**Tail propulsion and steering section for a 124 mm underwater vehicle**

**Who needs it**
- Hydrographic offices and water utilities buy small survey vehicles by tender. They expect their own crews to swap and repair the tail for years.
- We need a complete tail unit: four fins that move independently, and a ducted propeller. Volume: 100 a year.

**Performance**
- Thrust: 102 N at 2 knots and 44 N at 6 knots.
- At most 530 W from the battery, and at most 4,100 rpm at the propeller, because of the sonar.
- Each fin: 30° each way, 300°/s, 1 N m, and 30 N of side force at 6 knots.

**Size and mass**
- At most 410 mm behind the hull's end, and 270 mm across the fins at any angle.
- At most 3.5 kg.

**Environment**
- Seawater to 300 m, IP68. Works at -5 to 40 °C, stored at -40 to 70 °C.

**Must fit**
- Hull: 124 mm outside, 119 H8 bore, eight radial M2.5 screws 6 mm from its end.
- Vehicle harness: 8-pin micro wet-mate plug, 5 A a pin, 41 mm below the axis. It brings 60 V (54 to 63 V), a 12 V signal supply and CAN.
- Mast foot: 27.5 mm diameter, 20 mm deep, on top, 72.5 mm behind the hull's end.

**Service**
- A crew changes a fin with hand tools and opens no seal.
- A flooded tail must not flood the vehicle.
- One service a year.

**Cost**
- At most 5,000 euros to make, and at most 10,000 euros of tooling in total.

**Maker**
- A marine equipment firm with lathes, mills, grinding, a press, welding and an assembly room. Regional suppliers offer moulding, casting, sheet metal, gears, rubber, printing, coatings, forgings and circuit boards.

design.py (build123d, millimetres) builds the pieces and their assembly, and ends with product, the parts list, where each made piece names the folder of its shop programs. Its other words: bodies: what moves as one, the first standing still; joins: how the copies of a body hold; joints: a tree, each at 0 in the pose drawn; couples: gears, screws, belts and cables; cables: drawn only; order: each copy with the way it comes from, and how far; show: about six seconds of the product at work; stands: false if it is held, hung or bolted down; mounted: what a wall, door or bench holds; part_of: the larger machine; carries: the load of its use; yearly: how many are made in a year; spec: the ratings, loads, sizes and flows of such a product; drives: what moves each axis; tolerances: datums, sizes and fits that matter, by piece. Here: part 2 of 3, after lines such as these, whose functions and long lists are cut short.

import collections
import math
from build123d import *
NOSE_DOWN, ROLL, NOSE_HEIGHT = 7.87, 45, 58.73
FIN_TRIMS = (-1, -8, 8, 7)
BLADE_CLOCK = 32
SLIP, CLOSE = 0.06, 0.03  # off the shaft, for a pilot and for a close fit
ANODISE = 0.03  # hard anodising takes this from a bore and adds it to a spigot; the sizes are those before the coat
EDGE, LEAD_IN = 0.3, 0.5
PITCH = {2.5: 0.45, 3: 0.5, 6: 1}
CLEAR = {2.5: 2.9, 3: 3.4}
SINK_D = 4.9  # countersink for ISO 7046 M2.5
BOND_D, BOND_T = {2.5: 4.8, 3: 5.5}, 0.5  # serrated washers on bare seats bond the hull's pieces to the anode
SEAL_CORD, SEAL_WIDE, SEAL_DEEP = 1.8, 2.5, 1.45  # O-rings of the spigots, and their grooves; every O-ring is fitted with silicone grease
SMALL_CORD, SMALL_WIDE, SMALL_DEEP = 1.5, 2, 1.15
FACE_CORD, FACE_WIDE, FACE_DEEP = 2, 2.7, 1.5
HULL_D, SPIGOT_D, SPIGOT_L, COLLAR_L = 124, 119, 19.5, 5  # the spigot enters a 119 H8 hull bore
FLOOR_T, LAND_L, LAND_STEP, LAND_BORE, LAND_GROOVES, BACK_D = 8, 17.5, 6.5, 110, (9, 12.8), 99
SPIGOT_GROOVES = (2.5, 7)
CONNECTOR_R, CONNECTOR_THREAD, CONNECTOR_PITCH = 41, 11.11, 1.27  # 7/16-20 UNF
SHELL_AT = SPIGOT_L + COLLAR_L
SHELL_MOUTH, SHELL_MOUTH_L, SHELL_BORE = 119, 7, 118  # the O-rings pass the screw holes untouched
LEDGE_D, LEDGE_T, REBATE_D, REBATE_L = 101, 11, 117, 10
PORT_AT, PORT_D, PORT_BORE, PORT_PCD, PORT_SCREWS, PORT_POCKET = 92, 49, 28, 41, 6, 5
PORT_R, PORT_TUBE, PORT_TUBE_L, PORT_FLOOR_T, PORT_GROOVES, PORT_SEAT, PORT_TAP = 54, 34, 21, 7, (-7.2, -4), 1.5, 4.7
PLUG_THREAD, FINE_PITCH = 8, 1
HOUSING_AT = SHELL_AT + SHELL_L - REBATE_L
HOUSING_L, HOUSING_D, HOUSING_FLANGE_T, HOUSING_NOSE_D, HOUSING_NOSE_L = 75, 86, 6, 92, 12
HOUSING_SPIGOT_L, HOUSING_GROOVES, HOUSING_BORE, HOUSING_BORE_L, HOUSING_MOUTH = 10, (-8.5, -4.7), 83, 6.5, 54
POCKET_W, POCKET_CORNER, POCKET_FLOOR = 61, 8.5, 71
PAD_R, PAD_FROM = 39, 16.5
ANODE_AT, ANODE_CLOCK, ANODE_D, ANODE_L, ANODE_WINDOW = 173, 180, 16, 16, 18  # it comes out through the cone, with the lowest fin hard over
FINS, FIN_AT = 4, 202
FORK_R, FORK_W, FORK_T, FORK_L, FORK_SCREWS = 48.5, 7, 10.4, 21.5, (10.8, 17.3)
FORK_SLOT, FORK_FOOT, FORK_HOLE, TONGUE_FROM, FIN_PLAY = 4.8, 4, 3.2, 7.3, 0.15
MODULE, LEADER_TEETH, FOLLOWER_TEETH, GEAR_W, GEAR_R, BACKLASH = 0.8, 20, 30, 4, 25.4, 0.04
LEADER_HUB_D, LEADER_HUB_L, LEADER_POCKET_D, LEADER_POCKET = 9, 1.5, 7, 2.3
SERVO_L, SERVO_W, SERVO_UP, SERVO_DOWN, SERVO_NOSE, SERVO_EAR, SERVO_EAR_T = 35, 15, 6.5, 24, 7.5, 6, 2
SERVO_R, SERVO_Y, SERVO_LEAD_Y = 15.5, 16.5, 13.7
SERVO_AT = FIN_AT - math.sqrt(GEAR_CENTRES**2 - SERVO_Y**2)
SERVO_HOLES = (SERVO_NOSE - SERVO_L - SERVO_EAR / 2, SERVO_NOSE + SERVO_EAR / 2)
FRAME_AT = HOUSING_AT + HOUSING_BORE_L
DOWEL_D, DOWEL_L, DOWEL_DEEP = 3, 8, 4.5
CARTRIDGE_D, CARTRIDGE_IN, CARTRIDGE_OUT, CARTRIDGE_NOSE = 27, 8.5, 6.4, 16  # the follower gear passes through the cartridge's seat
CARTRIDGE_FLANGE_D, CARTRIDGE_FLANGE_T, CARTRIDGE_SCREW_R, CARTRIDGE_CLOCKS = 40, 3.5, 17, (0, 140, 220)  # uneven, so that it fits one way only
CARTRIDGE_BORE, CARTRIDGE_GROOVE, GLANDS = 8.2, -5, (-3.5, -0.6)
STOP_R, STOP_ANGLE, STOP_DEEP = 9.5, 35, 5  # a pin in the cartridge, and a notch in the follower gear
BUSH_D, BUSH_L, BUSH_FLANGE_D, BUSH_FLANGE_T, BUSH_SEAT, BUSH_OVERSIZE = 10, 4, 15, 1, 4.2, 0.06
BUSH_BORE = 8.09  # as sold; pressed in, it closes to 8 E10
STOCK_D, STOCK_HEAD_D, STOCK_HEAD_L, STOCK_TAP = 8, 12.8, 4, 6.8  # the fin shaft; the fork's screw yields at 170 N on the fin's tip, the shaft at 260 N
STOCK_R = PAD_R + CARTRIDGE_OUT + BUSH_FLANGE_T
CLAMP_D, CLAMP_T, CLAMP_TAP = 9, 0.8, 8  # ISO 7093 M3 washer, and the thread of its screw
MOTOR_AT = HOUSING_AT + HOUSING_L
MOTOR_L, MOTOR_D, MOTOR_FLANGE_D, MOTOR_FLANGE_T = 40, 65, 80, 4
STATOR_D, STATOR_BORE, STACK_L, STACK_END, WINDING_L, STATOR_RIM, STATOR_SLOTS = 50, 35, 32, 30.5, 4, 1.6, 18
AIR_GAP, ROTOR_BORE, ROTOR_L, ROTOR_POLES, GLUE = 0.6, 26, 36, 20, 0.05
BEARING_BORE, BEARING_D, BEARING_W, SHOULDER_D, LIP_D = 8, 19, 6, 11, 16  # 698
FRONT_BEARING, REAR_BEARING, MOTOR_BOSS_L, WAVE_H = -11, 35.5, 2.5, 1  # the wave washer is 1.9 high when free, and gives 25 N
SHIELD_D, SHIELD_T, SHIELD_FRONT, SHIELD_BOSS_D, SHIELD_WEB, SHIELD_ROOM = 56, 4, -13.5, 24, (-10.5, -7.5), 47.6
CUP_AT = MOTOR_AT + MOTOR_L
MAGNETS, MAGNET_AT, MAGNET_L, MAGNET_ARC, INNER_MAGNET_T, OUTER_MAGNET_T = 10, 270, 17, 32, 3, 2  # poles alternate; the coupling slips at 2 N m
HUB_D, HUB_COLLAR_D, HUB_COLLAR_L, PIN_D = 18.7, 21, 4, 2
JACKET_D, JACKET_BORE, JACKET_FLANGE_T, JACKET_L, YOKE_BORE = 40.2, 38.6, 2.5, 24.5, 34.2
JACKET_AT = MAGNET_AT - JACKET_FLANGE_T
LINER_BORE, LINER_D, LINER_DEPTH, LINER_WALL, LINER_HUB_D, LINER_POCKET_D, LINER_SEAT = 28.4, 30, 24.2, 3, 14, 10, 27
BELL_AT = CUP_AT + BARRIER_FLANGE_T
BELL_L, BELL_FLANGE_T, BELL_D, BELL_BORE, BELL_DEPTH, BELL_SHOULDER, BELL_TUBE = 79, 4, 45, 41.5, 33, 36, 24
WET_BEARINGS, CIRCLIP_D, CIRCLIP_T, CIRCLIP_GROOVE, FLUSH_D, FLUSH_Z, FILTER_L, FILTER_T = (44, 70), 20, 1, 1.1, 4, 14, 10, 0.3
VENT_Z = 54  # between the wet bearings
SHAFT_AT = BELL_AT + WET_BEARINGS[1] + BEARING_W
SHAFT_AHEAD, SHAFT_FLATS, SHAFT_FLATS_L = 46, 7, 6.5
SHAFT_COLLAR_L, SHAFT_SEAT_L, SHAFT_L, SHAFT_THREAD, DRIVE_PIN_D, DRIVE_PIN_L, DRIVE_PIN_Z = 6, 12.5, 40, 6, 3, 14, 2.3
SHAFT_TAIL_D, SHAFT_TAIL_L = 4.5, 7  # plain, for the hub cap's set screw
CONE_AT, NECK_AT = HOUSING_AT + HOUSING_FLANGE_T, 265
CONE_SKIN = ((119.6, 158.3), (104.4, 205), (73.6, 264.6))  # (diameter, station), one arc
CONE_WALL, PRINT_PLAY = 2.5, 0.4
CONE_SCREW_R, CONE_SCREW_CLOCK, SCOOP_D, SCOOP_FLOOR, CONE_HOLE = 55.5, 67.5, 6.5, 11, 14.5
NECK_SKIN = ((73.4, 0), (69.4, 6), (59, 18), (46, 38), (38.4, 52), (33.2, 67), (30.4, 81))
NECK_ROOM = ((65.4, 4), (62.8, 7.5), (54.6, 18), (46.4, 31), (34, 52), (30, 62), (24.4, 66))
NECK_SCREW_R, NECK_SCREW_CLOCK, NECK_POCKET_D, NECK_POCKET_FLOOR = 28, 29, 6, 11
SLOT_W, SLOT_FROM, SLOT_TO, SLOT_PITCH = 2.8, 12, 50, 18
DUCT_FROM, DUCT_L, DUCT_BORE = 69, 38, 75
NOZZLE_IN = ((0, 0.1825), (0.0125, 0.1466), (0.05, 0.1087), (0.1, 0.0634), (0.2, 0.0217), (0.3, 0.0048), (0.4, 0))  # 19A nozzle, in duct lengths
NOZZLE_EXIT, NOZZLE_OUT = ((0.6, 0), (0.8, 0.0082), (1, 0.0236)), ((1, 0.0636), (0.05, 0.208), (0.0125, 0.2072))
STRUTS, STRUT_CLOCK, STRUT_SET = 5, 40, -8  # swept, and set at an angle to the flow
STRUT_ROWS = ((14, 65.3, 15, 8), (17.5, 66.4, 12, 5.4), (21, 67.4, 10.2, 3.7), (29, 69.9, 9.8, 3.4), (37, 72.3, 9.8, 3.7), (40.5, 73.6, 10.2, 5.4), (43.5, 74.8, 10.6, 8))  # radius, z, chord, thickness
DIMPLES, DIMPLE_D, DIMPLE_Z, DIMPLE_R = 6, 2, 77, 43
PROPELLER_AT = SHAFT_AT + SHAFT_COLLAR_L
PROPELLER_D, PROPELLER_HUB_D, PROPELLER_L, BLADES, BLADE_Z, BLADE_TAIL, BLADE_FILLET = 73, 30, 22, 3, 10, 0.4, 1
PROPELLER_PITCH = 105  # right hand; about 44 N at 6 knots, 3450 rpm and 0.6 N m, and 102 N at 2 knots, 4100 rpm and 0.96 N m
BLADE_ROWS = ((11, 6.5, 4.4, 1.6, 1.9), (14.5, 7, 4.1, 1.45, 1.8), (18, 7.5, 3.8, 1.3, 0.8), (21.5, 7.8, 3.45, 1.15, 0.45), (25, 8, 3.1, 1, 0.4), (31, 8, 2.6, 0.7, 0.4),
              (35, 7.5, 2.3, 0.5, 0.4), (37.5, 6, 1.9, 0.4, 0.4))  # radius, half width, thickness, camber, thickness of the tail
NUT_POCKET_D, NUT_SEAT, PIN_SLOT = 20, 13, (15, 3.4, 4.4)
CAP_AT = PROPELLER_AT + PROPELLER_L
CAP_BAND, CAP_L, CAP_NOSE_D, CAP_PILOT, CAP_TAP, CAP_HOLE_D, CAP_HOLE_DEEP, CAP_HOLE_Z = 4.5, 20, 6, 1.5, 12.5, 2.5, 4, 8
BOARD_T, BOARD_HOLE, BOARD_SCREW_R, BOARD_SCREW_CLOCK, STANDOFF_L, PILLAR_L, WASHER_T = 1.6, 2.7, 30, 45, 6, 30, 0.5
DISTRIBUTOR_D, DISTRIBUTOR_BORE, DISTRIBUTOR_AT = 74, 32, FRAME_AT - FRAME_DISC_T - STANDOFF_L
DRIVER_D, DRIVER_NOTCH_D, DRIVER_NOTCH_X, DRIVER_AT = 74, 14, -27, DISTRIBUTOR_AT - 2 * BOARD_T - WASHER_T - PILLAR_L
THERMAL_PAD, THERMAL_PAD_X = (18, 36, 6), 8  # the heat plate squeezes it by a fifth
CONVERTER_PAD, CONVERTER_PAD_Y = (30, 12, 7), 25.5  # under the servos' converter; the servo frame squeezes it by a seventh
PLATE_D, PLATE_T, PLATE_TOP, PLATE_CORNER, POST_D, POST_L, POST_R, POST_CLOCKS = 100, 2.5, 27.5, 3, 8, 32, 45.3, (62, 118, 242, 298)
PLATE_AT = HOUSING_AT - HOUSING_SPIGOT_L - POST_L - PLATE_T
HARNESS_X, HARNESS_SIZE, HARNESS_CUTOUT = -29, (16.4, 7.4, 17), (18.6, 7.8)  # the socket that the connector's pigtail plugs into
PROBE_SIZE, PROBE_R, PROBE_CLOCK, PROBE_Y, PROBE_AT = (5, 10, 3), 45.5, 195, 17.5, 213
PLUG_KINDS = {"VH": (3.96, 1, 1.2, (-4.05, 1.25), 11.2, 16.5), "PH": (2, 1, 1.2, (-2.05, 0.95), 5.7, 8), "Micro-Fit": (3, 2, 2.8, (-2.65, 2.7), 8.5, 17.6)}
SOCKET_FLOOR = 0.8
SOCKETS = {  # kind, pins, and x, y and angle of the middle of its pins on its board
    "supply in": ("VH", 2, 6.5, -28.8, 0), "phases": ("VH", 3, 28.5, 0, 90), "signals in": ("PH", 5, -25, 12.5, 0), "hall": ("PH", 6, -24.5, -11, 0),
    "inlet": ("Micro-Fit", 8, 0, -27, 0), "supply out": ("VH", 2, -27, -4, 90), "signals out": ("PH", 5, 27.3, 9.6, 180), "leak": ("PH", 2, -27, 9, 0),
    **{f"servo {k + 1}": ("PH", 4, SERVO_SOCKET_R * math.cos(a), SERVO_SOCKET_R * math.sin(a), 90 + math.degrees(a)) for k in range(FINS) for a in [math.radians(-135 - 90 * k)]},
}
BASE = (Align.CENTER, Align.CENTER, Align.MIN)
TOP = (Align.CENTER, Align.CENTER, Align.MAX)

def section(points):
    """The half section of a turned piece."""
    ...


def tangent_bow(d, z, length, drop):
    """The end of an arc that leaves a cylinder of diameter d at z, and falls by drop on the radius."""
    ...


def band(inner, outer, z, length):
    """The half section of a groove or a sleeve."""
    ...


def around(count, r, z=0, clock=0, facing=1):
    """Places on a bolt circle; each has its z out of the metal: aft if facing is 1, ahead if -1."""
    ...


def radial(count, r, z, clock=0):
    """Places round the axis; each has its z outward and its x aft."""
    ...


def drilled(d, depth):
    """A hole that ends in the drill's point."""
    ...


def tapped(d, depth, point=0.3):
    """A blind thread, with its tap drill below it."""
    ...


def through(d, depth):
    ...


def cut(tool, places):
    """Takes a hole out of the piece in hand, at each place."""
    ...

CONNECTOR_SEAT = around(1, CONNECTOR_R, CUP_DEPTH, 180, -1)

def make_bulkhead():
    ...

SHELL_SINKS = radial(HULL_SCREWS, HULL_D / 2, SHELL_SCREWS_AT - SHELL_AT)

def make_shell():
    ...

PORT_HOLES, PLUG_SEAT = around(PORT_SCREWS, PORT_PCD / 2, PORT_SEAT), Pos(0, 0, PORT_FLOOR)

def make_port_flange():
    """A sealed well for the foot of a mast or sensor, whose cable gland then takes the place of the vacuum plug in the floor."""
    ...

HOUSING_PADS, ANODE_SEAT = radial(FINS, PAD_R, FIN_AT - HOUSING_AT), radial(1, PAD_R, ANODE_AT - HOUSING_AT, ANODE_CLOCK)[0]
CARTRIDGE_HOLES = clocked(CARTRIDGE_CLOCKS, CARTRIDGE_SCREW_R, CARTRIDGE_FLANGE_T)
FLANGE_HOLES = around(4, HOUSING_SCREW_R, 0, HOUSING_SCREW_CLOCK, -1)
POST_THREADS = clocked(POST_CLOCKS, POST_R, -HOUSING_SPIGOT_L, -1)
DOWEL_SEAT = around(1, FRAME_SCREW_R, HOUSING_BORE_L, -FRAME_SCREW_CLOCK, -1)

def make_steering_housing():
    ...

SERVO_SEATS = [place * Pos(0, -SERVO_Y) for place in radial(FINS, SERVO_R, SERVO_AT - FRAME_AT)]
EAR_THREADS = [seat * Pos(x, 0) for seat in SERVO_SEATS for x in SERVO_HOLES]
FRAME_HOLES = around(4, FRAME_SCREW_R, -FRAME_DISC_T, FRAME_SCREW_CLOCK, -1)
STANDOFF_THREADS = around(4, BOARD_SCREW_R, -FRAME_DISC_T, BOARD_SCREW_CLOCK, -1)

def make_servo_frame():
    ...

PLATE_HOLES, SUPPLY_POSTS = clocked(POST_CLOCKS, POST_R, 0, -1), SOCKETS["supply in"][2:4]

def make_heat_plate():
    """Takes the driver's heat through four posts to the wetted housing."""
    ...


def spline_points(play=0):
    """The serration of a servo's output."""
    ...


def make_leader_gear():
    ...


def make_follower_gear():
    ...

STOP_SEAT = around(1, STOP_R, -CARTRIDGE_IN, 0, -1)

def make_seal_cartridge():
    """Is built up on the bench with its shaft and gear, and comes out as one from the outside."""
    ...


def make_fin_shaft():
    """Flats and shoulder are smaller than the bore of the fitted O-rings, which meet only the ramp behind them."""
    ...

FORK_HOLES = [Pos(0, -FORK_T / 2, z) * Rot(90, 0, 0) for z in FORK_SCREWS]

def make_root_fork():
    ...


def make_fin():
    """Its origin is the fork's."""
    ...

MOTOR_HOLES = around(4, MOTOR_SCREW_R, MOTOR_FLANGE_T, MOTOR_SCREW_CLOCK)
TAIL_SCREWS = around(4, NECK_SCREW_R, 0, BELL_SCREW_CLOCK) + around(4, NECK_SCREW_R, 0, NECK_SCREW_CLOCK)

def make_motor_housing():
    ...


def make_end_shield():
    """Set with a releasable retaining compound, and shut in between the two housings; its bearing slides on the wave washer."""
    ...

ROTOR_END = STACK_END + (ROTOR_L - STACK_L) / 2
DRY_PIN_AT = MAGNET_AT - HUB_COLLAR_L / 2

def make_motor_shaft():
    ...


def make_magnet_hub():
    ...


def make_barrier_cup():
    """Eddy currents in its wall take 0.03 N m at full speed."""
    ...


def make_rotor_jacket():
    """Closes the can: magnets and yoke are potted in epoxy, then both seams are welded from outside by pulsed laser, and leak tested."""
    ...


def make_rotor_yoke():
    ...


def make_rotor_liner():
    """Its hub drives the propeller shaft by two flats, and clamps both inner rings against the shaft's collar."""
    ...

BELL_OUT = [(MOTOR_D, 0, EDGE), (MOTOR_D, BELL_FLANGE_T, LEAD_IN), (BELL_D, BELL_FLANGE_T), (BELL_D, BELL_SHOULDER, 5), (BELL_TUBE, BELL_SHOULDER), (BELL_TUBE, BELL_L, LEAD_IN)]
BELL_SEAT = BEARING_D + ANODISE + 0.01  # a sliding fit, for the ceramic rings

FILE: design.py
BELL_IN = [(BELL_SEAT, BELL_L, EDGE), (BELL_SEAT, WET_BEARINGS[0]), (LIP_D, WET_BEARINGS[0]), (LIP_D, BELL_DEPTH, EDGE), (BELL_BORE + ANODISE, BELL_DEPTH, 3), (BELL_BORE + ANODISE, 0, EDGE)]
BELL_HOLES = [Pos(0, 0, BELL_FLANGE_T) * place for place in TAIL_SCREWS]
BELL_FLUSH, BELL_VENTS = radial(4, BELL_D / 2, FLUSH_Z), radial(4, BELL_TUBE / 2, VENT_Z)


def make_bearing_bell():
    with BuildPart() as bell:
        revolve(section(BELL_OUT + BELL_IN), Axis.Z)
        revolve(band(LIP_D, CIRCLIP_D, WET_BEARINGS[1] + BEARING_W, CIRCLIP_GROOVE), Axis.Z, mode=Mode.SUBTRACT)
        cut(through(CLEAR[3], BELL_FLANGE_T), BELL_HOLES)
        cut(through(FLUSH_D, 2), BELL_FLUSH)  # water cools the barrier cup; a mesh over the holes keeps sand out
        cut(through(FLUSH_D, 3), BELL_VENTS)  # the room between the bearings floods, drains and is rinsed here, through a second mesh
    return bell.part


SLEEVE_L = WET_BEARINGS[1] - WET_BEARINGS[0] - BEARING_W
SLEEVE_OUT = [(SHOULDER_D, 0, 0.2), (SHOULDER_D, SLEEVE_L, 0.2)]
SLEEVE_IN = [(BEARING_BORE + 0.1, SLEEVE_L), (BEARING_BORE + 0.1, 0)]


def make_bearing_spacer():
    """Lies between the inner rings, and touches no aluminium."""
    with BuildPart() as spacer:
        revolve(section(SLEEVE_OUT + SLEEVE_IN), Axis.Z)
    return spacer.part


SHAFT_JOURNAL = BEARING_BORE - 0.01
SHAFT_OUT = [(0, -SHAFT_AHEAD), (SHAFT_JOURNAL, -SHAFT_AHEAD, LEAD_IN), (SHAFT_JOURNAL, 0), (SHOULDER_D, 0), (SHOULDER_D, SHAFT_COLLAR_L), (BEARING_BORE - CLOSE, SHAFT_COLLAR_L),
             (BEARING_BORE - CLOSE, SHAFT_COLLAR_L + SHAFT_SEAT_L, EDGE), (SHAFT_THREAD, SHAFT_COLLAR_L + SHAFT_SEAT_L), (SHAFT_THREAD, SHAFT_L - SHAFT_TAIL_L - 0.75),
             (SHAFT_TAIL_D, SHAFT_L - SHAFT_TAIL_L), (SHAFT_TAIL_D, SHAFT_L, EDGE), (0, SHAFT_L)]
SHAFT_RELIEF = (4.6, SHAFT_COLLAR_L + SHAFT_SEAT_L, 1.6)  # diameter, z, width
DRIVE_PIN_HOLE, SHAFT_NOSE = radial(1, BEARING_BORE / 2, SHAFT_COLLAR_L + DRIVE_PIN_Z), around(1, 0, -SHAFT_AHEAD, 0, -1)


def make_propeller_shaft():
    with BuildPart() as shaft:
        revolve(section(SHAFT_OUT), Axis.Z)
        revolve(band(SHAFT_RELIEF[0], SHAFT_THREAD + 1, *SHAFT_RELIEF[1:]), Axis.Z, mode=Mode.SUBTRACT)
        with Locations(*around(2, (SHAFT_FLATS - CLOSE) / 2 + 1, -SHAFT_AHEAD)):
            Box(2, BEARING_BORE, SHAFT_FLATS_L, align=BASE, mode=Mode.SUBTRACT)
        cut(tapped(3, CLAMP_TAP), SHAFT_NOSE)
        cut(through(DRIVE_PIN_D, BEARING_BORE), DRIVE_PIN_HOLE)
    return shaft.part


def helix_z(r, y):
    """The surface through the blade's edges."""
    return BLADE_Z + PROPELLER_PITCH * math.atan2(y, r) / (2 * math.pi)


def blade_section(r, half, thick, camber, tail):
    """A cambered foil: a round nose ahead, the greatest thickness at a third of the chord, and a tapered tail, which is thickened on its face."""
    shares, points = [k / 8 for k in range(-8, 9)], []
    for side in shares:  # from the tail along the back, round the nose, and along the face
        s = side**2
        y = (2 * s - 1) * half
        points.append((r, y, helix_z(r, y) - 4 * camber * s * (1 - s) + side * (1.3 * thick * (1 - s) + s * BLADE_TAIL / 2) + (tail - BLADE_TAIL) * max(side, 0)**8))
    return Face(Wire([Edge.make_spline(points, parameters=shares), Edge.make_line(points[-1], points[0])]))


def bladed_hub():
    """The propeller before it is bored; it is milled from bar, from both faces."""
    with BuildPart() as blade:
        loft([blade_section(*row) for row in BLADE_ROWS])
        Cylinder(PROPELLER_D / 2, 3 * PROPELLER_L, mode=Mode.INTERSECT)
    with BuildPart() as hub:
        Cylinder(PROPELLER_HUB_D / 2, PROPELLER_L, align=BASE, rotation=(0, 0, 180 / BLADES))
        with PolarLocations(0, BLADES):
            add(blade.part)
        fillet([edge for edge in hub.edges().filter_by(GeomType.BSPLINE) if math.hypot(*tuple(edge @ 0.5)[:2]) < PROPELLER_HUB_D / 2 + 0.1], BLADE_FILLET)
    return hub.part


PROPELLER_BORE = [(0, 0), (BEARING_BORE + 2 * LEAD_IN, 0), (BEARING_BORE, LEAD_IN), (BEARING_BORE, NUT_SEAT), (NUT_POCKET_D, NUT_SEAT), (NUT_POCKET_D, PROPELLER_L - EDGE),
                  (NUT_POCKET_D + 2 * EDGE, PROPELLER_L), (0, PROPELLER_L)]


def make_propeller():
    hub = bladed_hub()
    with BuildPart() as propeller:
        add(hub)
        revolve(section(PROPELLER_BORE), Axis.Z, mode=Mode.SUBTRACT)
        with BuildSketch():
            SlotOverall(*PIN_SLOT[:2])
        extrude(amount=PIN_SLOT[2], mode=Mode.SUBTRACT)  # takes the drive pin
    return propeller.part


CAP_OUT = [(0, -CAP_PILOT), (NUT_POCKET_D - SLIP, -CAP_PILOT, EDGE), (NUT_POCKET_D - SLIP, 0), (PROPELLER_HUB_D, 0), (PROPELLER_HUB_D, CAP_BAND),
           tangent_bow(PROPELLER_HUB_D, CAP_BAND, CAP_L - CAP_BAND, (PROPELLER_HUB_D - CAP_NOSE_D) / 2), (0, CAP_L)]
CAP_HOLES, CAP_LOCK = (radial(count, PROPELLER_HUB_D / 2, CAP_HOLE_Z, clock) for count, clock in ((2, 90), (1, 180)))


def make_hub_cap():
    with BuildPart() as cap:
        revolve(section(CAP_OUT), Axis.Z)
        cut(tapped(SHAFT_THREAD, CAP_TAP), around(1, 0, -CAP_PILOT, 0, -1))
        cut(drilled(CAP_HOLE_D, CAP_HOLE_DEEP), CAP_HOLES)  # for a pin spanner
        cut(through(3, (PROPELLER_HUB_D - SHAFT_TAIL_D) / 2), CAP_LOCK)  # for the set screw
    return cap.part


# ---- Fairings
CONE_HOLES = around(4, CONE_SCREW_R, SCOOP_FLOOR, CONE_SCREW_CLOCK)


def make_cone():
    skin = [(d / 2, z - CONE_AT) for d, z in CONE_SKIN]
    lip, end, seat = (REBATE_D - PRINT_PLAY) / 2, skin[-1][1], (MOTOR_D + PRINT_PLAY) / 2
    room = [(lip - 1.2, 4), (skin[1][0] - CONE_WALL, skin[1][1]), (skin[2][0] - 0.8, end - 6)]
    with BuildPart() as whole:
        with BuildSketch(Plane.XZ):
            with BuildLine():
                ThreePointArc(*skin)
                Polyline(skin[-1], (0, end), (0, 0), (lip, 0), (lip, skin[0][1]), skin[0])
            make_face()
        revolve(axis=Axis.Z)
    with BuildPart() as hollow:
        with BuildSketch(Plane.XZ):
            with BuildLine():
                ThreePointArc(*room)
                Polyline(room[-1], (seat, end - 4), (seat, end), (0, end), (0, 0), (room[0][0], 0), room[0])
            make_face()
        revolve(axis=Axis.Z)
        with Locations(*around(4, CONE_SCREW_R, 0, CONE_SCREW_CLOCK)):
            Cylinder(SCOOP_D / 2 + 2, end / 2, align=BASE, mode=Mode.SUBTRACT)  # bosses behind the scoops
    with BuildPart() as cone:
        add(whole.part)
        add(hollow.part, mode=Mode.SUBTRACT)
        with Locations(*CONE_HOLES):
            Cylinder(SCOOP_D / 2, end / 2, align=BASE, mode=Mode.SUBTRACT)
        cut(through(CLEAR[3], SCOOP_FLOOR), CONE_HOLES)
        cut(through(CONE_HOLE, 15), radial(FINS, HULL_D / 2, FIN_AT - CONE_AT))
        cut(through(ANODE_WINDOW, 15), radial(1, HULL_D / 2, ANODE_AT - CONE_AT, ANODE_CLOCK))  # the anode is seen and changed here
    return cone.part


NECK_HOLES = around(4, NECK_SCREW_R, NECK_POCKET_FLOOR, NECK_SCREW_CLOCK)


def make_neck():
    """The slotted neck, with the struts and the duct."""
    skin, room = ([(d / 2, z) for d, z in rows] for rows in (NECK_SKIN, NECK_ROOM))
    end = skin[-1][1]
    inlet, outlet, outside = ([(DUCT_BORE / 2 + y * DUCT_L, DUCT_FROM + x * DUCT_L) for x, y in rows] for rows in (NOZZLE_IN, NOZZLE_EXIT, NOZZLE_OUT))
    with BuildPart() as hollow:
        with BuildSketch(Plane.XZ):
            Polygon((0, 0), (room[0][0], 0), *room, (room[-1][0], end), (0, end), align=None)
        revolve(axis=Axis.Z)
        with Locations(*around(4, NECK_SCREW_R, BELL_FLANGE_T, NECK_SCREW_CLOCK)):
            Cylinder(NECK_POCKET_D / 2 + 1.5, end / 2, align=BASE, mode=Mode.SUBTRACT)  # bosses behind the screw pockets
    with BuildPart() as strut:
        for r, z, chord, thick in STRUT_ROWS:
            with BuildSketch(Plane(radial(1, r, z)[0])):
                Ellipse(chord / 2, thick / 2, rotation=STRUT_SET)
        loft()  # it blends into neck and duct
    with BuildPart() as neck:
        with BuildSketch(Plane.XZ):
            with BuildLine():
                Spline(*skin)
                Polyline(skin[-1], (0, end), (0, 0), skin[0])
            make_face()
        revolve(axis=Axis.Z)
        with BuildSketch(Plane.XZ):
            with BuildLine():
                Spline(outside[2], *inlet)
                Line(inlet[-1], outlet[0])
                ThreePointArc(*outlet)
                Polyline(outlet[-1], *outside[:2])
                TangentArc(*outside[1:], tangent=Vector(outside[1]) - Vector(outside[0]))
            make_face()
        revolve(axis=Axis.Z)
        with PolarLocations(0, STRUTS, STRUT_CLOCK):
            add(strut.part)
        add(hollow.part, mode=Mode.SUBTRACT)
        slots = radial(360 // SLOT_PITCH, BELL_TUBE / 2, (SLOT_FROM + SLOT_TO) / 2, NECK_SCREW_CLOCK)
        with BuildSketch(*(Plane(place) for k, place in enumerate(slots) if k * SLOT_PITCH % 90)):
            SlotOverall(SLOT_TO - SLOT_FROM, SLOT_W)
        extrude(amount=MOTOR_D / 2, mode=Mode.SUBTRACT)
        with Locations(*NECK_HOLES):
            Cylinder(NECK_POCKET_D / 2, end / 2, align=BASE, mode=Mode.SUBTRACT)
        cut(through(CLEAR[3], NECK_POCKET_FLOOR - BELL_FLANGE_T), NECK_HOLES)
        with Locations(*radial(DIMPLES, DIMPLE_R, DIMPLE_Z)):
            Cylinder(DIMPLE_D / 2, DUCT_L, align=BASE, mode=Mode.SUBTRACT)
    return neck.part


# ---- Boards
BOARD_SCREWS = around(4, BOARD_SCREW_R, 0, BOARD_SCREW_CLOCK)


def make_driver_board():
    with BuildPart() as board:
        with BuildSketch():
            Circle(DRIVER_D / 2)
            with Locations((DRIVER_NOTCH_X - DRIVER_NOTCH_D / 2, 0)):
                SlotCenterToCenter(DRIVER_NOTCH_D, DRIVER_NOTCH_D, mode=Mode.SUBTRACT)  # the harness comes through here
            with Locations(*BOARD_SCREWS):
                Circle(BOARD_HOLE / 2, mode=Mode.SUBTRACT)
        extrude(amount=BOARD_T)
    return board.part


def make_distribution_board():
    with BuildPart() as board:
        with BuildSketch():
            Circle(DISTRIBUTOR_D / 2)
            Circle(DISTRIBUTOR_BORE / 2, mode=Mode.SUBTRACT)
            with Locations(*BOARD_SCREWS):
                Circle(BOARD_HOLE / 2, mode=Mode.SUBTRACT)
        extrude(amount=BOARD_T)
    return board.part


# ---- Bought parts
CAP_HEADS = {2.5: (4.5, 2), 3: (5.5, 2.5)}  # ISO 4762: head diameter, key


def make_cap_screw(d, length, small_head=False):
    head, key = CAP_HEADS[2.5 if small_head else d]
    with BuildPart() as screw:
        revolve(section([(0, -length), (d, -length, 0.12 * d), (d, 0), (head, 0), (head, d, 0.1 * d), (0, d)]), Axis.Z)
        with BuildSketch(Plane.XY.offset(d)):
            RegularPolygon(key / 2, 6, major_radius=False)
        extrude(amount=-0.55 * d, mode=Mode.SUBTRACT)
    return screw.part


BUTTON_HEADS = {2.5: (4.7, 1.4, 1.5), 3: (5.7, 1.65, 2)}  # ISO 7380: head diameter, height, key


def make_button_screw(d, length):
    head, high, key = BUTTON_HEADS[d]
    crown = [(head * across, high * up) for across, up in ((1, 0), (1, 0.15), (0.915, 0.4), (0.7, 0.79), (0.41, 1), (0, 1))]
    with BuildPart() as screw:
        revolve(section([(0, -length), (d, -length, 0.12 * d), (d, 0), *crown]), Axis.Z)
        with BuildSketch(Plane.XY.offset(high)):
            RegularPolygon(key / 2, 6, major_radius=False)
        extrude(amount=-0.4 * d, mode=Mode.SUBTRACT)
    return screw.part


SUNK_HEAD_D = 4.7  # ISO 7046 M2.5
SUNK_DROP = (SINK_D - SUNK_HEAD_D) / 2


def make_sunk_screw(length):
    with BuildPart() as screw:
        revolve(section([(0, -length), (2.5, -length, 0.3), (2.5, (2.5 - SUNK_HEAD_D) / 2), (SUNK_HEAD_D, 0), (0, 0)]), Axis.Z)
        with BuildSketch():
            Rectangle(2.8, 0.6)
            Rectangle(0.6, 2.8)
        with BuildSketch(Plane.XY.offset(-1.3)):
            Rectangle(1, 0.5)
            Rectangle(0.5, 1)
        loft(ruled=True, mode=Mode.SUBTRACT)
    return screw.part


def make_set_screw(length):
    with BuildPart() as screw:
        revolve(section([(0, -length), (3, -length, 0.36), (3, 0), (0, 0)]), Axis.Z)
        with BuildSketch():
            RegularPolygon(0.75, 6, major_radius=False)
        extrude(amount=-2, mode=Mode.SUBTRACT)
    return screw.part


def make_ring(bore, d, length):
    """A washer, a spacer or a sleeve."""
    with BuildPart() as ring:
        revolve(band(bore, d, 0, length), Axis.Z)
    return ring.part


def make_anode():
    with BuildPart() as anode:
        revolve(section([(CLEAR[2.5], 0), (ANODE_D, 0), (ANODE_D, ANODE_L, 1), (5, ANODE_L), (5, CARTRIDGE_FLANGE_T), (CLEAR[2.5], CARTRIDGE_FLANGE_T)]), Axis.Z)
    return anode.part


def make_spring_pin(length):
    """Its slot lies in the line of the load."""
    with BuildPart() as pin:
        revolve(section([(PIN_D - 0.8, 0), (PIN_D, 0, 0.2), (PIN_D, length, 0.2), (PIN_D - 0.8, length)]), Axis.Z)
        Box(0.24, PIN_D, length, align=(Align.CENTER, Align.MAX, Align.MIN), mode=Mode.SUBTRACT)
    return pin.part


def make_pin(d, length):
    with BuildPart() as pin:
        revolve(section([(0, 0), (d, 0, 0.1 * d), (d, length, 0.1 * d), (0, length)]), Axis.Z)
    return pin.part


def make_o_ring(bore, cord):
    with BuildPart() as ring:
        Torus((bore + cord) / 2, cord / 2)
    return ring.part


def make_lock_nut():
    with BuildPart() as nut:
        with BuildSketch():
            RegularPolygon(5, 6, major_radius=False)
        extrude(amount=5.2)
        revolve(section([(0, 5.2), (9.4, 5.2), (9.4, 7, 0.7), (0, 7)]), Axis.Z)
        Hole(SHAFT_THREAD / 2)
    return nut.part


def make_standoff(length):
    with BuildPart() as standoff:
        with BuildSketch():
            RegularPolygon(2.5, 6, major_radius=False, rotation=30)
        extrude(amount=length)
        Cylinder(1.25, 6, align=TOP)
        with Locations((0, 0, length)):
            Cylinder(1.25, 5, align=TOP, mode=Mode.SUBTRACT)
    return standoff.part


def make_circlip():
    with BuildPart() as ring:
        with BuildSketch():
            Circle(CIRCLIP_D / 2)
            with Locations((0, -0.4)):
                Circle(CIRCLIP_D / 2 - 1.8, mode=Mode.SUBTRACT)
            with Locations((-4.4, -6.7), (4.4, -6.7)):
                Circle(1.9)
                Circle(1, mode=Mode.SUBTRACT)
            Rectangle(5, CIRCLIP_D, align=(Align.CENTER, Align.MAX), mode=Mode.SUBTRACT)
        extrude(amount=CIRCLIP_T)
    return ring.part


def make_wave_washer():
    thick, turns = 0.25, [math.radians(10 * k) for k in range(36)]
    rims = [Edge.make_spline([(r * math.cos(a), r * math.sin(a), (WAVE_H - thick) / 2 * (1 + math.cos(3 * a))) for a in turns], periodic=True) for r in (7.65, 9.3)]
    with BuildPart() as washer:
        extrude(Face.make_surface_from_curves(*rims), amount=thick, dir=(0, 0, 1))
    return washer.part


def make_inner_ring():
    with BuildPart() as ring:
        revolve(section([(BEARING_BORE, 0, EDGE), (11.5, 0), (11.5, 2), (10.5, 3), (11.5, 4), (11.5, BEARING_W), (BEARING_BORE, BEARING_W, EDGE)]), Axis.Z)
    return ring.part


def make_outer_ring(open_ahead=False):
    """With its seals, and the row of balls that runs in the inner ring's track."""
    front = 1.5 if open_ahead else 0.3
    with BuildPart() as ring:
        revolve(section([(11.6, front), (15.5, front), (15.5, 0), (BEARING_D, 0, EDGE), (BEARING_D, BEARING_W, EDGE), (15.5, BEARING_W), (15.5, BEARING_W - 0.3), (11.6, BEARING_W - 0.3),
                         (11.6, 3.97), (10.6, 3), (11.6, 2.03)]), Axis.Z)
    return ring.part


def make_bush():
    outer = BUSH_D + BUSH_OVERSIZE
    with BuildPart() as bush:
        revolve(section([(BUSH_BORE, -BUSH_L), (outer, -BUSH_L, EDGE), (outer, 0), (BUSH_FLANGE_D, 0), (BUSH_FLANGE_D, BUSH_FLANGE_T), (BUSH_BORE, BUSH_FLANGE_T, EDGE)]), Axis.Z)
    return bush.part


def make_magnet(bore, thick):
    with BuildPart() as magnet:
        revolve(band(bore, bore + 2 * thick, 0, MAGNET_L), Axis.Z, MAGNET_ARC)
    return magnet.part


def make_stator_stack():
    with BuildPart() as stack:
        revolve(section([(STATOR_BORE, 0), (STATOR_D, 0), (STATOR_D, STACK_L, EDGE), (STATOR_BORE, STACK_L)]), Axis.Z)
        with PolarLocations(STATOR_BORE / 2, STATOR_SLOTS):
            Box(2.4, 1.2, STACK_L, align=BASE, mode=Mode.SUBTRACT)
    return stack.part


def make_stator_windings():
    inner, outer = STATOR_BORE + 2.6, STATOR_D - 2 * STATOR_RIM
    with BuildPart() as windings:
        for z, end in ((0, -WINDING_L), (STACK_L, STACK_L + WINDING_L)):
            revolve(section([(inner, z), (outer, z), (outer, end, 1.2), (inner, end, 1.2)]), Axis.Z)
            with Locations((0, 0, end)), PolarLocations((inner + outer) / 4, STATOR_SLOTS, 10):
                Box(outer - inner, 0.8, 1.5 * WINDING_L, mode=Mode.SUBTRACT)
    return windings.part


def make_hall_board():
    with BuildPart() as board:
        revolve(band(STATOR_BORE + 0.8, STATOR_D - 4, -WINDING_L - 1.2, 1.2), Axis.Z)
        split(bisect_by=Plane.XZ)
        with Locations((0, 0, -WINDING_L)), PolarLocations(STATOR_BORE / 2 + 0.65, 3, 258, 36):
            Box(1, 2.8, WINDING_L - 0.2, align=BASE)
    return board.part


def make_motor_rotor():
    outer = STATOR_BORE - 2 * AIR_GAP
    with BuildPart() as rotor:
        revolve(section([(ROTOR_BORE, 0), (outer, 0), (outer, ROTOR_L), (ROTOR_BORE, ROTOR_L, EDGE)]), Axis.Z)
        with PolarLocations(outer / 2, ROTOR_POLES):
            Box(4, 0.5, ROTOR_L, align=BASE, mode=Mode.SUBTRACT)
    return rotor.part


OUTPUT_D, OUTPUT_FROM, OUTPUT_COLLAR = 7, 3, GEAR_R - LEADER_HUB_L - SERVO_R
OUTPUT_TOP = GEAR_R + GEAR_W - LEADER_POCKET - SERVO_R - 0.2


def make_servo_case():
    with BuildPart() as case:
        with BuildSketch(Plane.XY.offset(-SERVO_DOWN)), Locations((SERVO_NOSE - SERVO_L / 2, 0)):
            RectangleRounded(SERVO_L, SERVO_W, 1.5)
        extrude(amount=SERVO_DOWN + SERVO_UP)
        with BuildSketch(), Locations((SERVO_NOSE - SERVO_L / 2, 0)):
            RectangleRounded(SERVO_L + 2 * SERVO_EAR, SERVO_W - 3, 2)
        extrude(amount=SERVO_EAR_T)
        Cylinder(5.5, SERVO_UP + 1.5, align=BASE)
        with Locations((0, 0, OUTPUT_FROM)):
            Cylinder(OUTPUT_D / 2 + 0.03, SERVO_UP, align=BASE, mode=Mode.SUBTRACT)
        cut(through(2.7, SERVO_EAR_T), [Pos(x, 0, SERVO_EAR_T) for x in SERVO_HOLES])
    return case.part


def make_servo_output():
    with BuildPart() as output:
        revolve(band(0, OUTPUT_D, OUTPUT_FROM, OUTPUT_COLLAR - OUTPUT_FROM), Axis.Z)
        with BuildSketch(Plane.XY.offset(OUTPUT_COLLAR)):
            Polygon(*spline_points(CLOSE), align=None)
        extrude(amount=OUTPUT_TOP - OUTPUT_COLLAR)
        with Locations((0, 0, OUTPUT_TOP)):
            Cylinder(1.25, 6.5, align=TOP, mode=Mode.SUBTRACT)
    return output.part


FITTING_AF, FITTING_SEAL = 16, 11.5
CONNECTOR_HEX_L, CONNECTOR_BODY_L, CONNECTOR_BOSS_L, CONNECTOR_PIN_L, CONNECTOR_STEM_L = 6.5, 15, 9.5, 5, 12
CONNECTOR_PIN_R, CONNECTOR_ODD_PIN, CONNECTOR_DISC_L = 4.2, 1.3, 2.5
CONNECTOR_PINS = [*around(8, CONNECTOR_PIN_R)[1:], Pos(CONNECTOR_ODD_PIN, 0)]  # one pin is set in from the ring, and keys the plug
CONNECTOR_CORE = [(0, -CONNECTOR_STEM_L), (7, -CONNECTOR_STEM_L), (7, 7), (11, 7), (11, 11), (9, 11), (9, CONNECTOR_BODY_L)]  # the rubber is keyed into the brass


def make_connector_body():
    with BuildPart() as body:
        with BuildSketch():
            RegularPolygon(FITTING_AF / 2, 6, major_radius=False, rotation=30)
        extrude(amount=CONNECTOR_HEX_L)
        revolve(section([(0, 0), (19, 0), (19, CONNECTOR_HEX_L, 1.4), (0, CONNECTOR_HEX_L)]), Axis.Z, mode=Mode.INTERSECT)
        revolve(band(CONNECTOR_THREAD, FITTING_SEAL + 3.6, 0, SMALL_DEEP), Axis.Z, mode=Mode.SUBTRACT)
        revolve(section([(0, -CONNECTOR_STEM_L), (CONNECTOR_THREAD, -CONNECTOR_STEM_L, 0.7), (CONNECTOR_THREAD, CONNECTOR_HEX_L), (15.5, CONNECTOR_HEX_L),
                         (15.5, CONNECTOR_BODY_L, 0.6), (0, CONNECTOR_BODY_L)]), Axis.Z)
        for z in (CONNECTOR_HEX_L, CONNECTOR_HEX_L + 3, CONNECTOR_HEX_L + 5.5):
            revolve(band(14.3, 16, z, 1.2), Axis.Z, mode=Mode.SUBTRACT)  # thread for the locking sleeve
        revolve(section([*CONNECTOR_CORE, (0, CONNECTOR_BODY_L)]), Axis.Z, mode=Mode.SUBTRACT)
    return body.part


def make_connector_insert():
    disc, pins = CONNECTOR_BODY_L + CONNECTOR_DISC_L, make_connector_pins()
    with BuildPart() as insert:
        revolve(section([*CONNECTOR_CORE, (13, CONNECTOR_BODY_L), (13, disc, 0.6), (0, disc)]), Axis.Z)
        with Locations((0, 0, disc)), Locations(*CONNECTOR_PINS):
            Cone(1.45, 1.3, CONNECTOR_BOSS_L - CONNECTOR_DISC_L, align=BASE)  # each pin has a sleeve of its own
        add(pins, mode=Mode.SUBTRACT)
    return insert.part


def make_connector_pins():
    root = CONNECTOR_BODY_L + CONNECTOR_BOSS_L - 5
    with BuildPart() as pins:
        with Locations((0, 0, root)), Locations(*CONNECTOR_PINS):
            Cylinder(0.75, CONNECTOR_PIN_L + 5, align=BASE)
            Cylinder(1, 2, align=BASE)  # moulded in
        fillet(pins.edges().group_by(Axis.Z)[-1], 0.5)
    return pins.part

def make_vacuum_plug():
    with BuildPart() as plug:
        revolve(section([(0, -PORT_FLOOR_T), (PLUG_THREAD, -PORT_FLOOR_T, 0.6), (PLUG_THREAD, SMALL_DEEP), (PLUG_THREAD + 4, SMALL_DEEP), (PLUG_THREAD + 4, 0),
                         (14, 0), (14, 4, 0.6), (0, 4)]), Axis.Z)
        with BuildSketch(Plane.XY.offset(4)):
            RegularPolygon(2, 6, major_radius=False)
        extrude(amount=-4, mode=Mode.SUBTRACT)
    return plug.part


def plug_pins(kind, count):
    """The places of a plug's contacts, in the order of their numbers."""
    pitch, rows = PLUG_KINDS[kind][:2]
    return [((k - (count / rows - 1) / 2) * pitch, ((rows - 1) / 2 - row) * pitch) for row in range(rows) for k in range(count // rows)]


def make_plug(kind, count):
    """A crimp housing; its origin is on the board."""
    _, _, beyond, (low, high), socket, mated = PLUG_KINDS[kind]
    length = 2 * (plug_pins(kind, count)[-1][0] + beyond)
    with BuildPart() as plug:
        with Locations((0, (low + high) / 2, SOCKET_FLOOR)):
            Box(length, high - low, mated - SOCKET_FLOOR, align=BASE)
        with Locations((0, (low + high) / 2, socket)):
            Box(length + 1.4, high - low + 1.4, mated - socket, align=BASE)
        with Locations((0, high + 0.7, socket + 0.3)):
            Box(min(length / 2, 3.4), 1.2, mated - socket - 0.6, align=BASE)  # key and latch
        with Locations(*plug_pins(kind, count)):
            Cylinder(0.55, socket, align=BASE, mode=Mode.SUBTRACT)
    return plug.part


HARNESS_FLANGE, HARNESS_DEPTH = 1.5, PLUG_KINDS["Micro-Fit"][4] - SOCKET_FLOOR


def make_harness_socket():
    """A panel housing that snaps into the heat plate from behind; its origin is under its flange."""
    length, width, height = HARNESS_SIZE
    ear, tip = HARNESS_CUTOUT[0] / 2 - 0.1, height - HARNESS_FLANGE
    with BuildPart() as socket:
        Box(length, width, tip, align=BASE)
        Box(HARNESS_CUTOUT[0] + 3, HARNESS_CUTOUT[1] + 2, HARNESS_FLANGE, align=TOP)
        with BuildSketch(Plane.XZ):
            Polygon((ear - 0.5, 0.5), (ear, 0.5), (ear, PLATE_T), (ear + 0.5, PLATE_T), (ear, PLATE_T + 2), (ear, tip - 2), (length / 2, tip), (length / 2, tip - 3), (ear - 0.5, tip - 3), align=None)
            mirror(about=Plane.YZ)
        extrude(amount=2, both=True)  # springy ears
        with Locations((0, 0, tip)):
            Box(14.7, 5.5, HARNESS_DEPTH, align=TOP, mode=Mode.SUBTRACT)
    return socket.part


def make_block(length, width, height):
    """A thermal pad or a leak probe."""
    with BuildPart() as block:
        Box(length, width, height, align=BASE)
    return block.part


# ---- Places
HULL = Pos(0, 0, NOSE_HEIGHT) * Rot(0, -NOSE_DOWN, 0) * Rot(ROLL, 0, 0) * Location(Plane((0, 0, 0), x_dir=(0, 0, 1), z_dir=(1, 0, 0)))


def station(z):
    return HULL * Pos(0, 0, z)


def spun(z):
    """A station on the parts that turn with the propeller."""
    return station(z) * Rot(0, 0, BLADE_CLOCK)


def across(z, length):
    """Where a cross pin lies in a turning shaft."""
    return spun(z) * radial(1, -length / 2, 0)[0]


FLIP = Rot(180, 0, 0)
FIN_AXES = [HULL * place for place in radial(FINS, 0, FIN_AT)]
FIN_PLACES = [axis * Rot(0, 0, trim) for axis, trim in zip(FIN_AXES, FIN_TRIMS)]
FORKS = [place * Pos(0, 0, FORK_R) for place in FIN_PLACES]
CARTRIDGES = [axis * Pos(0, 0, PAD_R) for axis in FIN_AXES]
SERVOS = [station(FRAME_AT) * seat for seat in SERVO_SEATS]
MESH = math.degrees(math.atan2(-SERVO_Y, SERVO_AT - FIN_AT))  # the line of centres, seen from the fin's axis
RATIO = FOLLOWER_TEETH / LEADER_TEETH
OUTPUTS = [servo * Rot(0, 0, MESH + 180 + 180 / LEADER_TEETH + RATIO * (MESH - trim)) for servo, trim in zip(SERVOS, FIN_TRIMS)]
LEADERS = [output * Pos(0, 0, GEAR_R - SERVO_R) for output in OUTPUTS]
PORT = HULL * radial(1, PORT_R, PORT_AT)[0]
CONNECTOR = HULL * CONNECTOR_SEAT[0]
PLUG = PORT * PLUG_SEAT
ANODE = station(HOUSING_AT) * ANODE_SEAT
HOUSING_SCREWS = [station(HOUSING_AT + HOUSING_FLANGE_T) * place * FLIP for place in FLANGE_HOLES]
MOTOR_SCREWS, ON_WASHER = [station(MOTOR_AT) * place for place in MOTOR_HOLES], Pos(0, 0, BOND_T)
FOLLOWERS = [place * Pos(0, 0, GEAR_R) for place in FIN_PLACES]
STATOR = station(MOTOR_AT + STACK_END - STACK_L)
DRIVER, DISTRIBUTOR = station(DRIVER_AT), station(DISTRIBUTOR_AT) * FLIP
SEATS = {name: (DRIVER if name in ("supply in", "phases", "signals in", "hall") else DISTRIBUTOR) * Pos(x, y, BOARD_T) * Rot(0, 0, angle) for name, (_, _, x, y, angle) in SOCKETS.items()}
HARNESS = station(PLATE_AT + PLATE_T) * Pos(HARNESS_X, 0) * Rot(0, 0, 90) * FLIP
SEATS["pigtail"] = HARNESS * Pos(0, 0, HARNESS_SIZE[2] - HARNESS_FLANGE - HARNESS_DEPTH - SOCKET_FLOOR)
# One probe lies in the lowest corner of the gear pocket, under the fin and motor seals; the other faces the bottom of the shell
PROBES = [station(PROBE_AT) * Pos(-POCKET_W / 2, PROBE_Y) * Rot(0, 90, 0) * Rot(0, 0, 90), station(HOUSING_AT) * around(1, PROBE_R, -HOUSING_SPIGOT_L, PROBE_CLOCK, -1)[0]]
DRY_BEARINGS = [station(MOTOR_AT + z) for z in (FRONT_BEARING, REAR_BEARING)]
WET_PLACES = [station(BELL_AT + z) for z in WET_BEARINGS]

if __name__ == "__main__":
    m3x10, m3x12, m3x16, m3x20, m3x40 = (make_cap_screw(3, length) for length in (10, 12, 16, 20, 40))
    m25x6, m25x8, fork_screw = make_cap_screw(2.5, 6), make_cap_screw(2.5, 8), make_cap_screw(3, 10, small_head=True)
    button, clamp_screw, sunk8, sunk10 = make_button_screw(2.5, 5), make_button_screw(3, 8), make_sunk_screw(8), make_sunk_screw(10)
    fin, fork, fin_shaft, cartridge, bush = make_fin(), make_root_fork(), make_fin_shaft(), make_seal_cartridge(), make_bush()
    leader, follower, case, output, dowel = make_leader_gear(), make_follower_gear(), make_servo_case(), make_servo_output(), make_pin(DOWEL_D, DOWEL_L)
    inner_ring, outer_ring, ceramic_inner, ceramic_outer = make_inner_ring(), make_outer_ring(), make_inner_ring(), make_outer_ring(open_ahead=True)
    inner_magnet, outer_magnet = make_magnet(HUB_D + GLUE, INNER_MAGNET_T), make_magnet(YOKE_BORE - GLUE - 2 * OUTER_MAGNET_T, OUTER_MAGNET_T)
    spigot_seal, shell_seal, housing_seal = (make_o_ring(d - 2 * SEAL_DEEP, SEAL_CORD) for d in (SPIGOT_D, SHELL_BORE, LEDGE_D))  # as stretched onto their grooves
    cartridge_seal, port_seal = (make_o_ring(d - 2 * SMALL_DEEP, SMALL_CORD) for d in (CARTRIDGE_D, PORT_TUBE))
    shaft_seal, small_bond, bond = make_o_ring(STOCK_D, SMALL_CORD), *(make_ring(d + 0.2, outer, BOND_T) for d, outer in BOND_D.items())
    washer, clamp_washer, post = make_ring(2.7, 6, WASHER_T), make_ring(3.2, CLAMP_D, CLAMP_T), make_ring(3.2, POST_D, POST_L)
    standoff, pillar, probe = make_standoff(STANDOFF_L), make_standoff(PILLAR_L), make_block(*PROBE_SIZE)
    supply_plug, signal_plug, servo_plug, harness_plug = make_plug("VH", 2), make_plug("PH", 5), make_plug("PH", 4), make_plug("Micro-Fit", 8)
    assembly = Compound(children=[
        station(HOUSING_AT) * make_steering_housing(),  # Steering housing-1
        *[station(HOUSING_AT + z + SEAL_WIDE / 2) * housing_seal for z in HOUSING_GROOVES],  # Housing O-ring
        *[place * bond for place in HOUSING_SCREWS + MOTOR_SCREWS],  # Bonding washer
        *[place * ON_WASHER * m3x12 for place in HOUSING_SCREWS],  # Housing screw
        ANODE * make_anode(),  # Anode-1
        ANODE * Pos(0, 0, CARTRIDGE_FLANGE_T) * m25x8,  # Anode screw-1
        HULL * make_bulkhead(),  # Bulkhead-1
        *[station(z + SEAL_WIDE / 2) * spigot_seal for z in SPIGOT_GROOVES],  # Spigot O-ring
        *[station(SHELL_AT + z + SEAL_WIDE / 2) * shell_seal for z in LAND_GROOVES],  # Shell O-ring
        CONNECTOR * make_connector_body(),  # Connector body-1
        CONNECTOR * make_connector_insert(),  # Connector insert-1
        CONNECTOR * make_connector_pins(),  # Connector pins-1
        CONNECTOR * Pos(0, 0, SMALL_DEEP / 2) * make_o_ring(FITTING_SEAL, SMALL_CORD),  # Fitting O-ring-1
        station(SHELL_AT) * make_shell(),  # Shell-1
        *[station(SHELL_AT) * place * Pos(0, 0, -SUNK_DROP) * sunk8 for place in SHELL_SINKS],  # Shell screw
        PORT * make_port_flange(),  # Port flange-1
        *[PORT * Pos(0, 0, z + SMALL_WIDE / 2) * port_seal for z in PORT_GROOVES],  # Port O-ring
        *[PORT * place * small_bond for place in PORT_HOLES],  # Port bonding washer
        *[PORT * place * ON_WASHER * m25x6 for place in PORT_HOLES],  # Port screw
        PLUG * make_vacuum_plug(),  # Vacuum plug-1
        PLUG * Pos(0, 0, SMALL_DEEP / 2) * make_o_ring(PLUG_THREAD, SMALL_CORD),  # Plug O-ring-1
        station(PLATE_AT) * make_heat_plate(),  # Heat plate-1
        *[station(HOUSING_AT) * place * post for place in POST_THREADS],  # Plate post
        *[station(PLATE_AT) * place * m3x40 for place in PLATE_HOLES],  # Plate screw
        HARNESS * make_harness_socket(),  # Harness socket-1
        DRIVER * Pos(THERMAL_PAD_X, 0) * FLIP * make_block(*THERMAL_PAD),  # Thermal pad-1
        DRIVER * make_driver_board(),  # Driver board-1
        *[DRIVER * place * FLIP * button for place in BOARD_SCREWS],  # Driver screw
        station(FRAME_AT) * make_servo_frame(),  # Servo frame-1
        station(HOUSING_AT) * DOWEL_SEAT[0] * Pos(0, 0, -DOWEL_DEEP) * dowel,  # Frame dowel-1
        *[station(FRAME_AT) * place * m3x10 for place in FRAME_HOLES],  # Frame screw
        *[station(FRAME_AT) * place * standoff for place in STANDOFF_THREADS],  # Standoff
        DISTRIBUTOR * make_distribution_board(),  # Distribution board-1
        DISTRIBUTOR * Pos(0, CONVERTER_PAD_Y) * FLIP * make_block(*CONVERTER_PAD),  # Converter pad-1
        *[DISTRIBUTOR * Pos(0, 0, BOARD_T) * place * washer for place in BOARD_SCREWS],  # Pillar washer
        *[DISTRIBUTOR * Pos(0, 0, BOARD_T + WASHER_T) * place * pillar for place in BOARD_SCREWS],  # Pillar
        *[place * probe for place in PROBES],  # Leak probe
        *[SEATS[name] * harness_plug for name in ("inlet", "pigtail")],  # Harness plug
        *[SEATS[name] * supply_plug for name in ("supply in", "supply out")],  # Supply plug
        *[SEATS[name] * signal_plug for name in ("signals in", "signals out")],  # Signal plug
        SEATS["phases"] * make_plug("VH", 3),  # Phase plug-1
        SEATS["hall"] * make_plug("PH", 6),  # Hall plug-1
        SEATS["leak"] * make_plug("PH", 2),  # Probe plug-1
        *[SEATS[f"servo {k + 1}"] * servo_plug for k in range(FINS)],  # Servo plug
        *[place * case for place in SERVOS],  # Servo case
        *[place * output for place in OUTPUTS],  # Servo output
        *[station(FRAME_AT) * place * Pos(0, 0, SERVO_EAR_T) * m25x8 for place in EAR_THREADS],  # Servo screw
        *[place * leader for place in LEADERS],  # Leader gear
        *[place * Pos(0, 0, GEAR_W - LEADER_POCKET) * washer for place in LEADERS],  # Leader washer
        *[place * Pos(0, 0, GEAR_W - LEADER_POCKET + WASHER_T) * button for place in LEADERS],  # Leader screw
        *[place * cartridge for place in CARTRIDGES],  # Seal cartridge
        *[place * Pos(0, 0, CARTRIDGE_GROOVE + SMALL_WIDE / 2) * cartridge_seal for place in CARTRIDGES],  # Cartridge O-ring
        *[place * Pos(0, 0, z + SMALL_WIDE / 2) * shaft_seal for place in CARTRIDGES for z in GLANDS],  # Shaft O-ring
        *[place * end * bush for place in CARTRIDGES for end in (Pos(0, 0, -CARTRIDGE_IN) * FLIP, Pos(0, 0, CARTRIDGE_OUT))],  # Fin bush
        *[place * hole * m25x8 for place in CARTRIDGES for hole in CARTRIDGE_HOLES],  # Cartridge screw
        *[place * Pos(0, 0, STOCK_R) * fin_shaft for place in FIN_PLACES],  # Fin shaft
        *[place * STOP_SEAT[0] * Pos(0, 0, -STOP_DEEP) * dowel for place in CARTRIDGES],  # Stop pin
        *[place * follower for place in FOLLOWERS],  # Follower gear
        *[place * FLIP * clamp_washer for place in FOLLOWERS],  # Follower washer
        *[place * FLIP * Pos(0, 0, CLAMP_T) * clamp_screw for place in FOLLOWERS],  # Follower screw
        *[place * fork for place in FORKS],  # Root fork
        *[place * Pos(0, 0, FORK_FOOT) * fork_screw for place in FORKS],  # Fork screw
        *[place * fin for place in FORKS],  # Fin
        *[place * hole * Pos(0, 0, -SUNK_DROP) * sunk10 for place in FORKS for hole in FORK_HOLES],  # Fin screw
        station(MOTOR_AT) * make_motor_housing(),  # Motor housing-1
        station(MOTOR_AT + FACE_DEEP / 2) * make_o_ring(SHIELD_D, FACE_CORD),  # Motor O-ring-1
        *[place * ON_WASHER * m3x10 for place in MOTOR_SCREWS],  # Motor screw
        station(MOTOR_AT) * make_end_shield(),  # End shield-1
        station(MOTOR_AT + FRONT_BEARING - WAVE_H) * make_wave_washer(),  # Wave washer-1
        *[place * outer_ring for place in DRY_BEARINGS],  # Motor bearing outer ring
        *[place * inner_ring for place in DRY_BEARINGS],  # Motor bearing inner ring
        STATOR * make_stator_stack(),  # Motor stator-1
        STATOR * make_stator_windings(),  # Motor windings-1
        STATOR * make_hall_board(),  # Motor Hall sensors-1
        spun(MOTOR_AT + ROTOR_END - ROTOR_L) * make_motor_rotor(),  # Motor rotor-1
        spun(MOTOR_AT) * make_motor_shaft(),  # Motor shaft-1
        spun(MAGNET_AT) * make_magnet_hub(),  # Magnet hub-1
        across(DRY_PIN_AT, 20) * make_spring_pin(20),  # Hub pin-1
        *[spun(MAGNET_AT) * place * inner_magnet for place in around(MAGNETS, 0)[::2]],  # Inner magnet north
        *[spun(MAGNET_AT) * place * inner_magnet for place in around(MAGNETS, 0)[1::2]],  # Inner magnet south
        station(CUP_AT) * make_barrier_cup(),  # Barrier cup-1
        station(CUP_AT + FACE_DEEP / 2) * make_o_ring(26, FACE_CORD),  # Cup O-ring-1
        spun(JACKET_AT) * make_rotor_jacket(),  # Rotor jacket-1
        spun(MAGNET_AT) * make_rotor_yoke(),  # Rotor yoke-1
        *[spun(MAGNET_AT) * place * outer_magnet for place in around(MAGNETS, 0)[::2]],  # Outer magnet north
        *[spun(MAGNET_AT) * place * outer_magnet for place in around(MAGNETS, 0)[1::2]],  # Outer magnet south
        spun(JACKET_AT) * make_rotor_liner(),  # Rotor liner-1
        spun(JACKET_AT + LINER_SEAT) * FLIP * clamp_washer,  # Rotor washer-1
        spun(JACKET_AT + LINER_SEAT - CLAMP_T) * FLIP * clamp_screw,  # Rotor screw-1
        station(BELL_AT) * make_bearing_bell(),  # Bearing bell-1
        station(BELL_AT + FLUSH_Z - FILTER_L / 2) * make_ring(BELL_D + GLUE, BELL_D + 2 * FILTER_T, FILTER_L),  # Filter mesh-1
        station(BELL_AT + VENT_Z - FILTER_L / 2) * make_ring(BELL_TUBE + GLUE, BELL_TUBE + 2 * FILTER_T, FILTER_L),  # Vent mesh-1
        *[station(BELL_AT) * place * m3x12 for place in BELL_HOLES[:4]],  # Bell screw
        *[place * ceramic_outer for place in WET_PLACES],  # Wet bearing outer ring
        *[place * ceramic_inner for place in WET_PLACES],  # Wet bearing inner ring
        spun(BELL_AT + WET_BEARINGS[0] + BEARING_W) * make_bearing_spacer(),  # Bearing spacer-1
        station(SHAFT_AT) * make_circlip(),  # Bearing circlip-1
        spun(SHAFT_AT) * make_propeller_shaft(),  # Propeller shaft-1
        across(PROPELLER_AT + DRIVE_PIN_Z, DRIVE_PIN_L) * make_pin(DRIVE_PIN_D, DRIVE_PIN_L),  # Drive pin-1
        spun(PROPELLER_AT) * make_propeller(),  # Propeller-1
        spun(PROPELLER_AT + NUT_SEAT) * make_lock_nut(),  # Propeller nut-1
        spun(CAP_AT) * make_hub_cap(),  # Hub cap-1
        spun(CAP_AT) * CAP_LOCK[0] * Pos(0, 0, 10 - (PROPELLER_HUB_D - SHAFT_TAIL_D) / 2) * make_set_screw(10),  # Cap set screw-1
        station(CONE_AT) * make_cone(),  # Cone-1
        *[station(CONE_AT) * place * m3x16 for place in CONE_HOLES],  # Cone screw
        station(NECK_AT) * make_neck(),  # Neck and duct-1
        *[station(NECK_AT) * place * m3x20 for place in NECK_HOLES],  # Neck screw
    ])


# ---- The product
def point(place, x=0, y=0, z=0):
    return [round(v, 3) for v in (place * Pos(x, y, z)).position]


def way(place, x=0, y=0, z=1):
    return [round(v, 5) for v in ((place * Pos(x, y, z)).position - place.position).normalized()]


def copies(name, count, first=1):
    return [f"{name}-{k}" for k in range(first, first + count)]


def thread(male, d, pitch, start, end):
    return {"male": male, "d": d, "pitch": pitch, "from": [0, 0, start], "to": [0, 0, end]}


def made(folder, material, finish, **more):
    return {"folder": folder, "material": material, "finish": finish, **more}


def stainless(name):
    return {"bought": name, "material": "stainless steel 316", "finish": "stainless steel"}


def sunk(length):
    return {**stainless(f"countersunk screw ISO 7046 M2.5 x {length}, cross recess, A4"), "grams": 0.04 * length, "threads": [thread(True, 2.5, PITCH[2.5], -1.5, -length)]}


def o_ring(size):
    return {"bought": f"ORING {size}", "material": "rubber NBR", "finish": "black rubber"}


def unit(name, material, finish, grams, **more):
    return {"bought": name, "material": material, "finish": finish, "grams": grams, **more}


ALUMINIUM, A4, GEAR_STEEL = "aluminium 6061-T6", "stainless steel 316", "alloy steel 42CrMo4"
BLACK, GREY, BLUE, ORANGE = "#0c0c0e anodised aluminium", "#a9a69c anodised aluminium", "#221a96 gloss paint", "#e8480c gloss paint"
MOTOR = "frameless brushless motor 50 x 32, bore 26, wound for 54 V, 1 N m at 4100 rpm in a water-cooled housing, 8.9 A, Hall sensors and thermistor"
SERVO = "brushless CAN servo actuator 35 x 15 x 30.5, 12 V, 1.1 N m rated, 2.2 N m peak, 450 deg/s, steel gears, absolute magnetic encoder"
SOCKET = "wet-mate bulkhead connector, micro circular, 8 pins, 7/16-20 UNF, 300 V 5 A a pin, with sleeved pigtail"
CERAMIC = "full-ceramic ball bearing 698-RS, 8 x 19 x 6, zirconia, one PTFE seal"  # the seal faces aft; the open side floods with screened water
POLES = ("north", "south")

PIECES = {
    "Bulkhead": made("bulkhead", ALUMINIUM, BLACK),
    "Shell": made("shell", ALUMINIUM, BLACK),
